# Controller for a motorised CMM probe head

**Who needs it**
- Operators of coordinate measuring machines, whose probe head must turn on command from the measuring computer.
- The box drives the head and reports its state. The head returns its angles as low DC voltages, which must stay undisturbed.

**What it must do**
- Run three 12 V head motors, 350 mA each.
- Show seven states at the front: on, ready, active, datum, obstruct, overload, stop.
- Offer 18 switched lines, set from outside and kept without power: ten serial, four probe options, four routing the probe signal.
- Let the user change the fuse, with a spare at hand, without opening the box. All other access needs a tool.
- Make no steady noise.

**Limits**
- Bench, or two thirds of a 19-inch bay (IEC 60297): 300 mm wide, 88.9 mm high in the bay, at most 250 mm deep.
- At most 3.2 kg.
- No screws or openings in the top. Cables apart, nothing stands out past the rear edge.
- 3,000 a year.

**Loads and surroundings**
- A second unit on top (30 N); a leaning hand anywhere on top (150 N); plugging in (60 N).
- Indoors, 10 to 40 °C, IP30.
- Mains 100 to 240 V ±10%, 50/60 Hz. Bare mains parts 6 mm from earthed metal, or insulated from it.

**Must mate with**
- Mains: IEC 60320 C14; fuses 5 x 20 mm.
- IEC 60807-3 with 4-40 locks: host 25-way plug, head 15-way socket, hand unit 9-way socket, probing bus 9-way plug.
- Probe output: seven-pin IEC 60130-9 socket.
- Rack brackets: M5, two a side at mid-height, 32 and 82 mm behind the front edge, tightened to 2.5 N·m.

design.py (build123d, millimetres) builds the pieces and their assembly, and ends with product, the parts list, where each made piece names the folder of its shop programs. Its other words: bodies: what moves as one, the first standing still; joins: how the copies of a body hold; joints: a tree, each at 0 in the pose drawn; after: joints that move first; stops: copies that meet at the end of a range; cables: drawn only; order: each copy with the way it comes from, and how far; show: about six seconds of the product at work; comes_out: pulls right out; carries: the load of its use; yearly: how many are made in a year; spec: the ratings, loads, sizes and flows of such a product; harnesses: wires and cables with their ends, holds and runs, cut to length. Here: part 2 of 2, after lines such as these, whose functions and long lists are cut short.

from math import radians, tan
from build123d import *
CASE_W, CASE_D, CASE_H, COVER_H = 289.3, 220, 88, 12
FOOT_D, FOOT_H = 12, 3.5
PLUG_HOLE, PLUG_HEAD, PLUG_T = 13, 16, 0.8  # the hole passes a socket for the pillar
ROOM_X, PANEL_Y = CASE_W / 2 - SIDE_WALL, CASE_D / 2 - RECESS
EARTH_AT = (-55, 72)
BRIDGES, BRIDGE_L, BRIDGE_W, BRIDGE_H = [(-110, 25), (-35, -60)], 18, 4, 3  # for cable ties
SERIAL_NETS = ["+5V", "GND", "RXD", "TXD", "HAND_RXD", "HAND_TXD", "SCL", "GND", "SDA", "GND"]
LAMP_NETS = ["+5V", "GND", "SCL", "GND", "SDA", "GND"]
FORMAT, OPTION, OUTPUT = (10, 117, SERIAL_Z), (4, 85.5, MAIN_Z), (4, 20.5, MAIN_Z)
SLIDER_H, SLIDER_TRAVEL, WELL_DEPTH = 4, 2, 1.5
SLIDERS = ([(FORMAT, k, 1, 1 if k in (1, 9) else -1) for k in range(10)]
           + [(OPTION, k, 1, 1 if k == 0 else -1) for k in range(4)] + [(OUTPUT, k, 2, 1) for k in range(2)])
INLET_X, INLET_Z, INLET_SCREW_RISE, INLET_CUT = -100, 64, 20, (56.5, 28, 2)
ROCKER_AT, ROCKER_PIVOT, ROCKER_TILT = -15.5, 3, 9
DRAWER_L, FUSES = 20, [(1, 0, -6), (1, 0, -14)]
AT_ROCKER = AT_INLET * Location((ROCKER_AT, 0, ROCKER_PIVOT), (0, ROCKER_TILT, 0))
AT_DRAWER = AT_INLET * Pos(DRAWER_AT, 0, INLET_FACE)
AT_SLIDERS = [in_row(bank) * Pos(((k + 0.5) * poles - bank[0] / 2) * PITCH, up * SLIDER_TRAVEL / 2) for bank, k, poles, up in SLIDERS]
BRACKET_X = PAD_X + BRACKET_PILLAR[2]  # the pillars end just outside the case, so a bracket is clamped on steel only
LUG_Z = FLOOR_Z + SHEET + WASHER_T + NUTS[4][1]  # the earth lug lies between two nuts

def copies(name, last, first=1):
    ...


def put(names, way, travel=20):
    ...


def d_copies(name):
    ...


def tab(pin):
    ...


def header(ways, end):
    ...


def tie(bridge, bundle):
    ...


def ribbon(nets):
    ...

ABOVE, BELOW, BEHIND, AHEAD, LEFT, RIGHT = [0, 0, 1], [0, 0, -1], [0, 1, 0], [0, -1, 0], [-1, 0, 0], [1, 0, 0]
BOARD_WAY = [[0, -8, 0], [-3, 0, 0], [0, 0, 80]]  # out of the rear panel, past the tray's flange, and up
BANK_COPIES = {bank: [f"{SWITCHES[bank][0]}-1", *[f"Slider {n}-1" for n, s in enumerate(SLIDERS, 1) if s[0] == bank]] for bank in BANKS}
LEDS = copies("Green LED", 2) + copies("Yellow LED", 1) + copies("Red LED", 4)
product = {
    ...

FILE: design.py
    "joins": [
        # Nuts, studs and standoffs are self-clinching: the sheet flows into an undercut behind a knurl or head
        *[[c, "Tray-1", "press"] for c in [*copies("Standoff", 10), *copies("Clinch nut", 4), *copies("Bracket nut", 4), "Earth stud-1"]],
        *[[c, "Front panel-1", "press"] for c in copies("Panel stud", 4) + copies("Panel standoff", 2)],
        *[[c, "Top cover-1", "press"] for c in copies("Insert", 4)],  # knurled to 4.4 and set with heat
        *[[c, pillar, "press"] for c, pillar in zip(copies("Blanking plug", 4), copies("Bracket pillar", 4))],  # the fins grip; a nail gets under the head
        # Feet, overlay and barrier are self-adhesive
        *[[c, "Base-1", "glue"] for c in copies("Foot", 4)],
        ["Front overlay-1", "Front panel-1", "glue"], ["Barrier-1", "Tray-1", "glue"],
        *[[c, "Fuse drawer-1", "snap"] for c in copies("Fuse", 2)],  # the inner one works, the outer one is the spare
        *[[c, "Lamp board-1", "solder"] for c in LEDS],
        *[[f"{c}-1", "Main board-1", "solder"] for c in ("Bus plug contacts", "Head socket contacts", "DIN contacts", "Option switch", "Output switch")],
        *[[f"{c}-1", "Serial board-1", "solder"] for c in ("Hand unit socket contacts", "Host plug contacts", "Format switch")],
    ],
    "joints": [
        {"name": "power", "type": "hinge", "on": "case", "moves": "rocker", "at": AT_ROCKER.position, "axis": BELOW, "range": [0, 2 * ROCKER_TILT]},
        {"name": "fuse drawer", "type": "slide", "on": "case", "moves": "drawer", "at": AT_DRAWER.position, "axis": BEHIND,
         "range": [0, DRAWER_L], "comes_out": True},  # latched, and levered out from the mouth
        *[{"name": f"setting {n}", "type": "slide", "on": "case", "moves": f"slider {n}", "at": at.position, "axis": [0, 0, -up], "range": [0, SLIDER_TRAVEL]}
          for n, (at, (_, _, _, up)) in enumerate(zip(AT_SLIDERS, SLIDERS), 1)],
    ],
    "stops": [{"joint": "fuse drawer", "at": 0, "between": ["Fuse drawer-1", "Inlet-1"]}],
    "order": [
        {"put": ["Tray-1"]},
        put([*copies("Standoff", 10), "Earth stud-1"], BELOW),
        put(copies("Clinch nut", 4), ABOVE), put(copies("Bracket nut", 2), RIGHT), put(copies("Bracket nut", 4, 3), LEFT),
        {"group": "front", "steps": [
            {"put": ["Front panel-1"]}, put(copies("Panel stud", 4) + copies("Panel standoff", 2), AHEAD), put(["Front overlay-1"], AHEAD)]},
        put(["@front"], AHEAD),  # its nuts are driven through the open rear, and their toothed washers earth it
        *[{"put": copies(name, last, last - 1), "path": [[0, 10, 0], [inward, 0, 0]]}
          for name in ("Panel washer", "Panel nut") for last, inward in ((2, 20), (4, -20))],
        {"group": "lamps", "steps": [{"put": ["Lamp board-1"]}, put(LEDS, AHEAD)]},
        put(["@lamps"], BEHIND), put(copies("Board screw", 12, 11), BEHIND),
        put(["Barrier-1", "Toothed washer-1"], ABOVE), put(["Earth nut-1"], ABOVE),
        put(["Supply board-1", "Supply coils-1", "Supply capacitors-1", "Supply headers-1"], ABOVE, 80), put(copies("Board screw", 6, 3), ABOVE),
        {"group": "rear", "steps": [
            {"put": ["Rear panel-1"]}, put(["Inlet-1", "Inlet contacts-1", "Rocker-1"], BEHIND, 50), put(copies("Inlet screw", 2), BEHIND)]},
        put(["@rear"], BEHIND, 50), put(copies("Panel screw", 6), BEHIND),  # the screws earth the panel
        # Each board is drawn to the panel by its screw locks before it is screwed down
        {"group": "main", "steps": [
            {"put": ["Main board-1"]}, put(d_copies("Bus plug"), ABOVE), put(d_copies("Head socket"), ABOVE),
            put(["DIN socket-1", "DIN contacts-1"], ABOVE), put(BANK_COPIES[OPTION], ABOVE), put(BANK_COPIES[OUTPUT], ABOVE)]},
        {"put": ["@main"], "path": BOARD_WAY}, put(copies("Screw lock", 4), BEHIND), put(copies("Board screw", 2) + copies("Pillar", 4), ABOVE),
        {"group": "serial", "steps": [
            {"put": ["Serial board-1"]}, put(d_copies("Hand unit socket"), ABOVE), put(d_copies("Host plug"), ABOVE), put(BANK_COPIES[FORMAT], ABOVE)]},
        {"put": ["@serial"], "path": BOARD_WAY}, put(copies("Screw lock", 8, 5), BEHIND), put(copies("Board screw", 10, 7), ABOVE),
        put(["Toothed washer-2"], ABOVE), put(["Earth nut-2"], ABOVE),
        put(["Screen lid-1"], ABOVE), put(copies("Panel screw", 9, 7), BEHIND), put(copies("Lid screw", 10), ABOVE),
        # Tray and case screws clamp ABS: 0.2 N m, with a nylon locking patch
        put(["Base-1"], BELOW, 90), put(copies("Tray washer", 4), BELOW), put(copies("Tray screw", 4), BELOW),
        put(copies("Bracket pillar", 2), LEFT), put(copies("Bracket pillar", 4, 3), RIGHT),  # 3.5 N m and a locking patch; a bracket's screws take 2.5
        {"group": "cover", "steps": [{"put": ["Top cover-1"]}, put(copies("Insert", 4), BELOW)]},
        put(["@cover"], ABOVE), put(copies("Case washer", 4), BELOW, 90), put(copies("Case screw", 4), BELOW, 90), put(copies("Foot", 4), BELOW),
        put(copies("Blanking plug", 2), LEFT), put(copies("Blanking plug", 4, 3), RIGHT),
        {"group": "fuses", "steps": [{"put": ["Fuse drawer-1"]}, put(copies("Fuse", 2), LEFT)]},
        put(["@fuses"], BEHIND, 30),
    ],
    "harnesses": [
        {"name": "Mains", "after": "Board screw-10",
         "ends": {"inlet": {"on": "Inlet contacts-1", "by": "spade 4.8", "at": tab("L"), "out": AHEAD, "pins": {pin: tab(pin) for pin in "LN"}},
                  "supply": header(3, 1)},
         # The sleeve is shrunk on to within 20 of the spades: one that works loose stays by its twin, far from the low-voltage boards
         "holds": {"tie": tie(BRIDGES[0], 5.6)},
         "runs": [{"via": ["inlet", 95, "tie", 95, "supply"], "cover": "shrink"}],
         "wires": [["L", "inlet.L", "supply.1", "0.75 mm2 brown", 0.6], ["N", "inlet.N", "supply.3", "0.75 mm2 blue", 0.6]]},
        {"name": "Earth", "after": "Board screw-10",
         "ends": {"inlet": {"on": "Inlet contacts-1", "by": "spade 4.8", "at": tab("PE"), "out": AHEAD},
                  "stud": {"on": "Earth stud-1", "by": "ring M4", "at": [*EARTH_AT, LUG_Z], "out": AHEAD, "row": ABOVE}},
         "runs": [["inlet", 90, "stud"]],
         "wires": [["PE", "inlet.1", "stud.1", "1 mm2 green-yellow"]]},
        {"name": "12 V", "after": "Board screw-10",
         "ends": {"supply": header(2, -1), "main": {"board": "Main board-1", "ref": "J1"}},
         "holds": {"tie": tie(BRIDGES[1], 4.4)},
         "runs": [["supply", 65, "tie", 85, "main"]],
         "wires": [["VIN", "supply.1", "main.1", "AWG20 red", 2], ["GND", "supply.2", "main.2", "AWG20 black", 2]]},
        {"name": "Serial ribbon", "after": "Board screw-10",
         "ends": {"main": {"board": "Main board-1", "ref": "J5", "exit": AHEAD}, "far": {"board": "Serial board-1", "ref": "J1", "exit": AHEAD}},
         "runs": [["main", 60, "far"]], "cables": [ribbon(SERIAL_NETS)]},
        {"name": "Lamp ribbon", "after": "Board screw-10",
         "ends": {"main": {"board": "Main board-1", "ref": "J6", "exit": AHEAD}, "far": {"board": "Lamp board-1", "ref": "J1", "exit": BELOW}},
         "runs": [["main", 70, "far"]], "cables": [ribbon(LAMP_NETS)]},
    ],
    "show": [{"move": {"setting 1": SLIDER_TRAVEL, "setting 12": SLIDER_TRAVEL}, "seconds": 0.7},
             {"move": {"fuse drawer": 17}, "seconds": 0.9}, {"move": {"fuse drawer": 0}, "seconds": 0.9},
             {"move": {"power": 2 * ROCKER_TILT}, "seconds": 0.5}, {"light": True, "seconds": 3}],
    "carries": [{"on": ["Top cover-1"], "newtons": 30}],  # a second unit stacked on top
    "spec": {"size": [2 * (BRACKET_X + PLUG_T), CASE_D, CASE_H + FOOT_H], "ip": 30,  # over the blanking plugs and the feet
             "grams": 2860,
             "volts": 230, "watts": 30,  # it takes 85 to 264 V, and 30 W at most
             "loads": [{"on": "Rear panel-1", "newtons": 60, "way": AHEAD, "at": [INLET_X, PANEL_Y, INLET_Z - INLET_SCREW_RISE]},  # plugging in
                       {"on": "Top cover-1", "newtons": 150, "way": BELOW, "at": [0, 0, FOOT_H + CASE_H]}],  # a leaning hand
             "mates": [*[[c, "M5"] for c in copies("Bracket pillar", 4)], ["Inlet-1", "IEC 60320 C14"], ["DIN socket-1", "DIN 7-pin"],
                       ["Bus plug shell-1", "D-sub 9"], ["Hand unit socket shell-1", "D-sub 9"],
                       ["Head socket shell-1", "D-sub 15"], ["Host plug shell-1", "D-sub 25"]]},
}
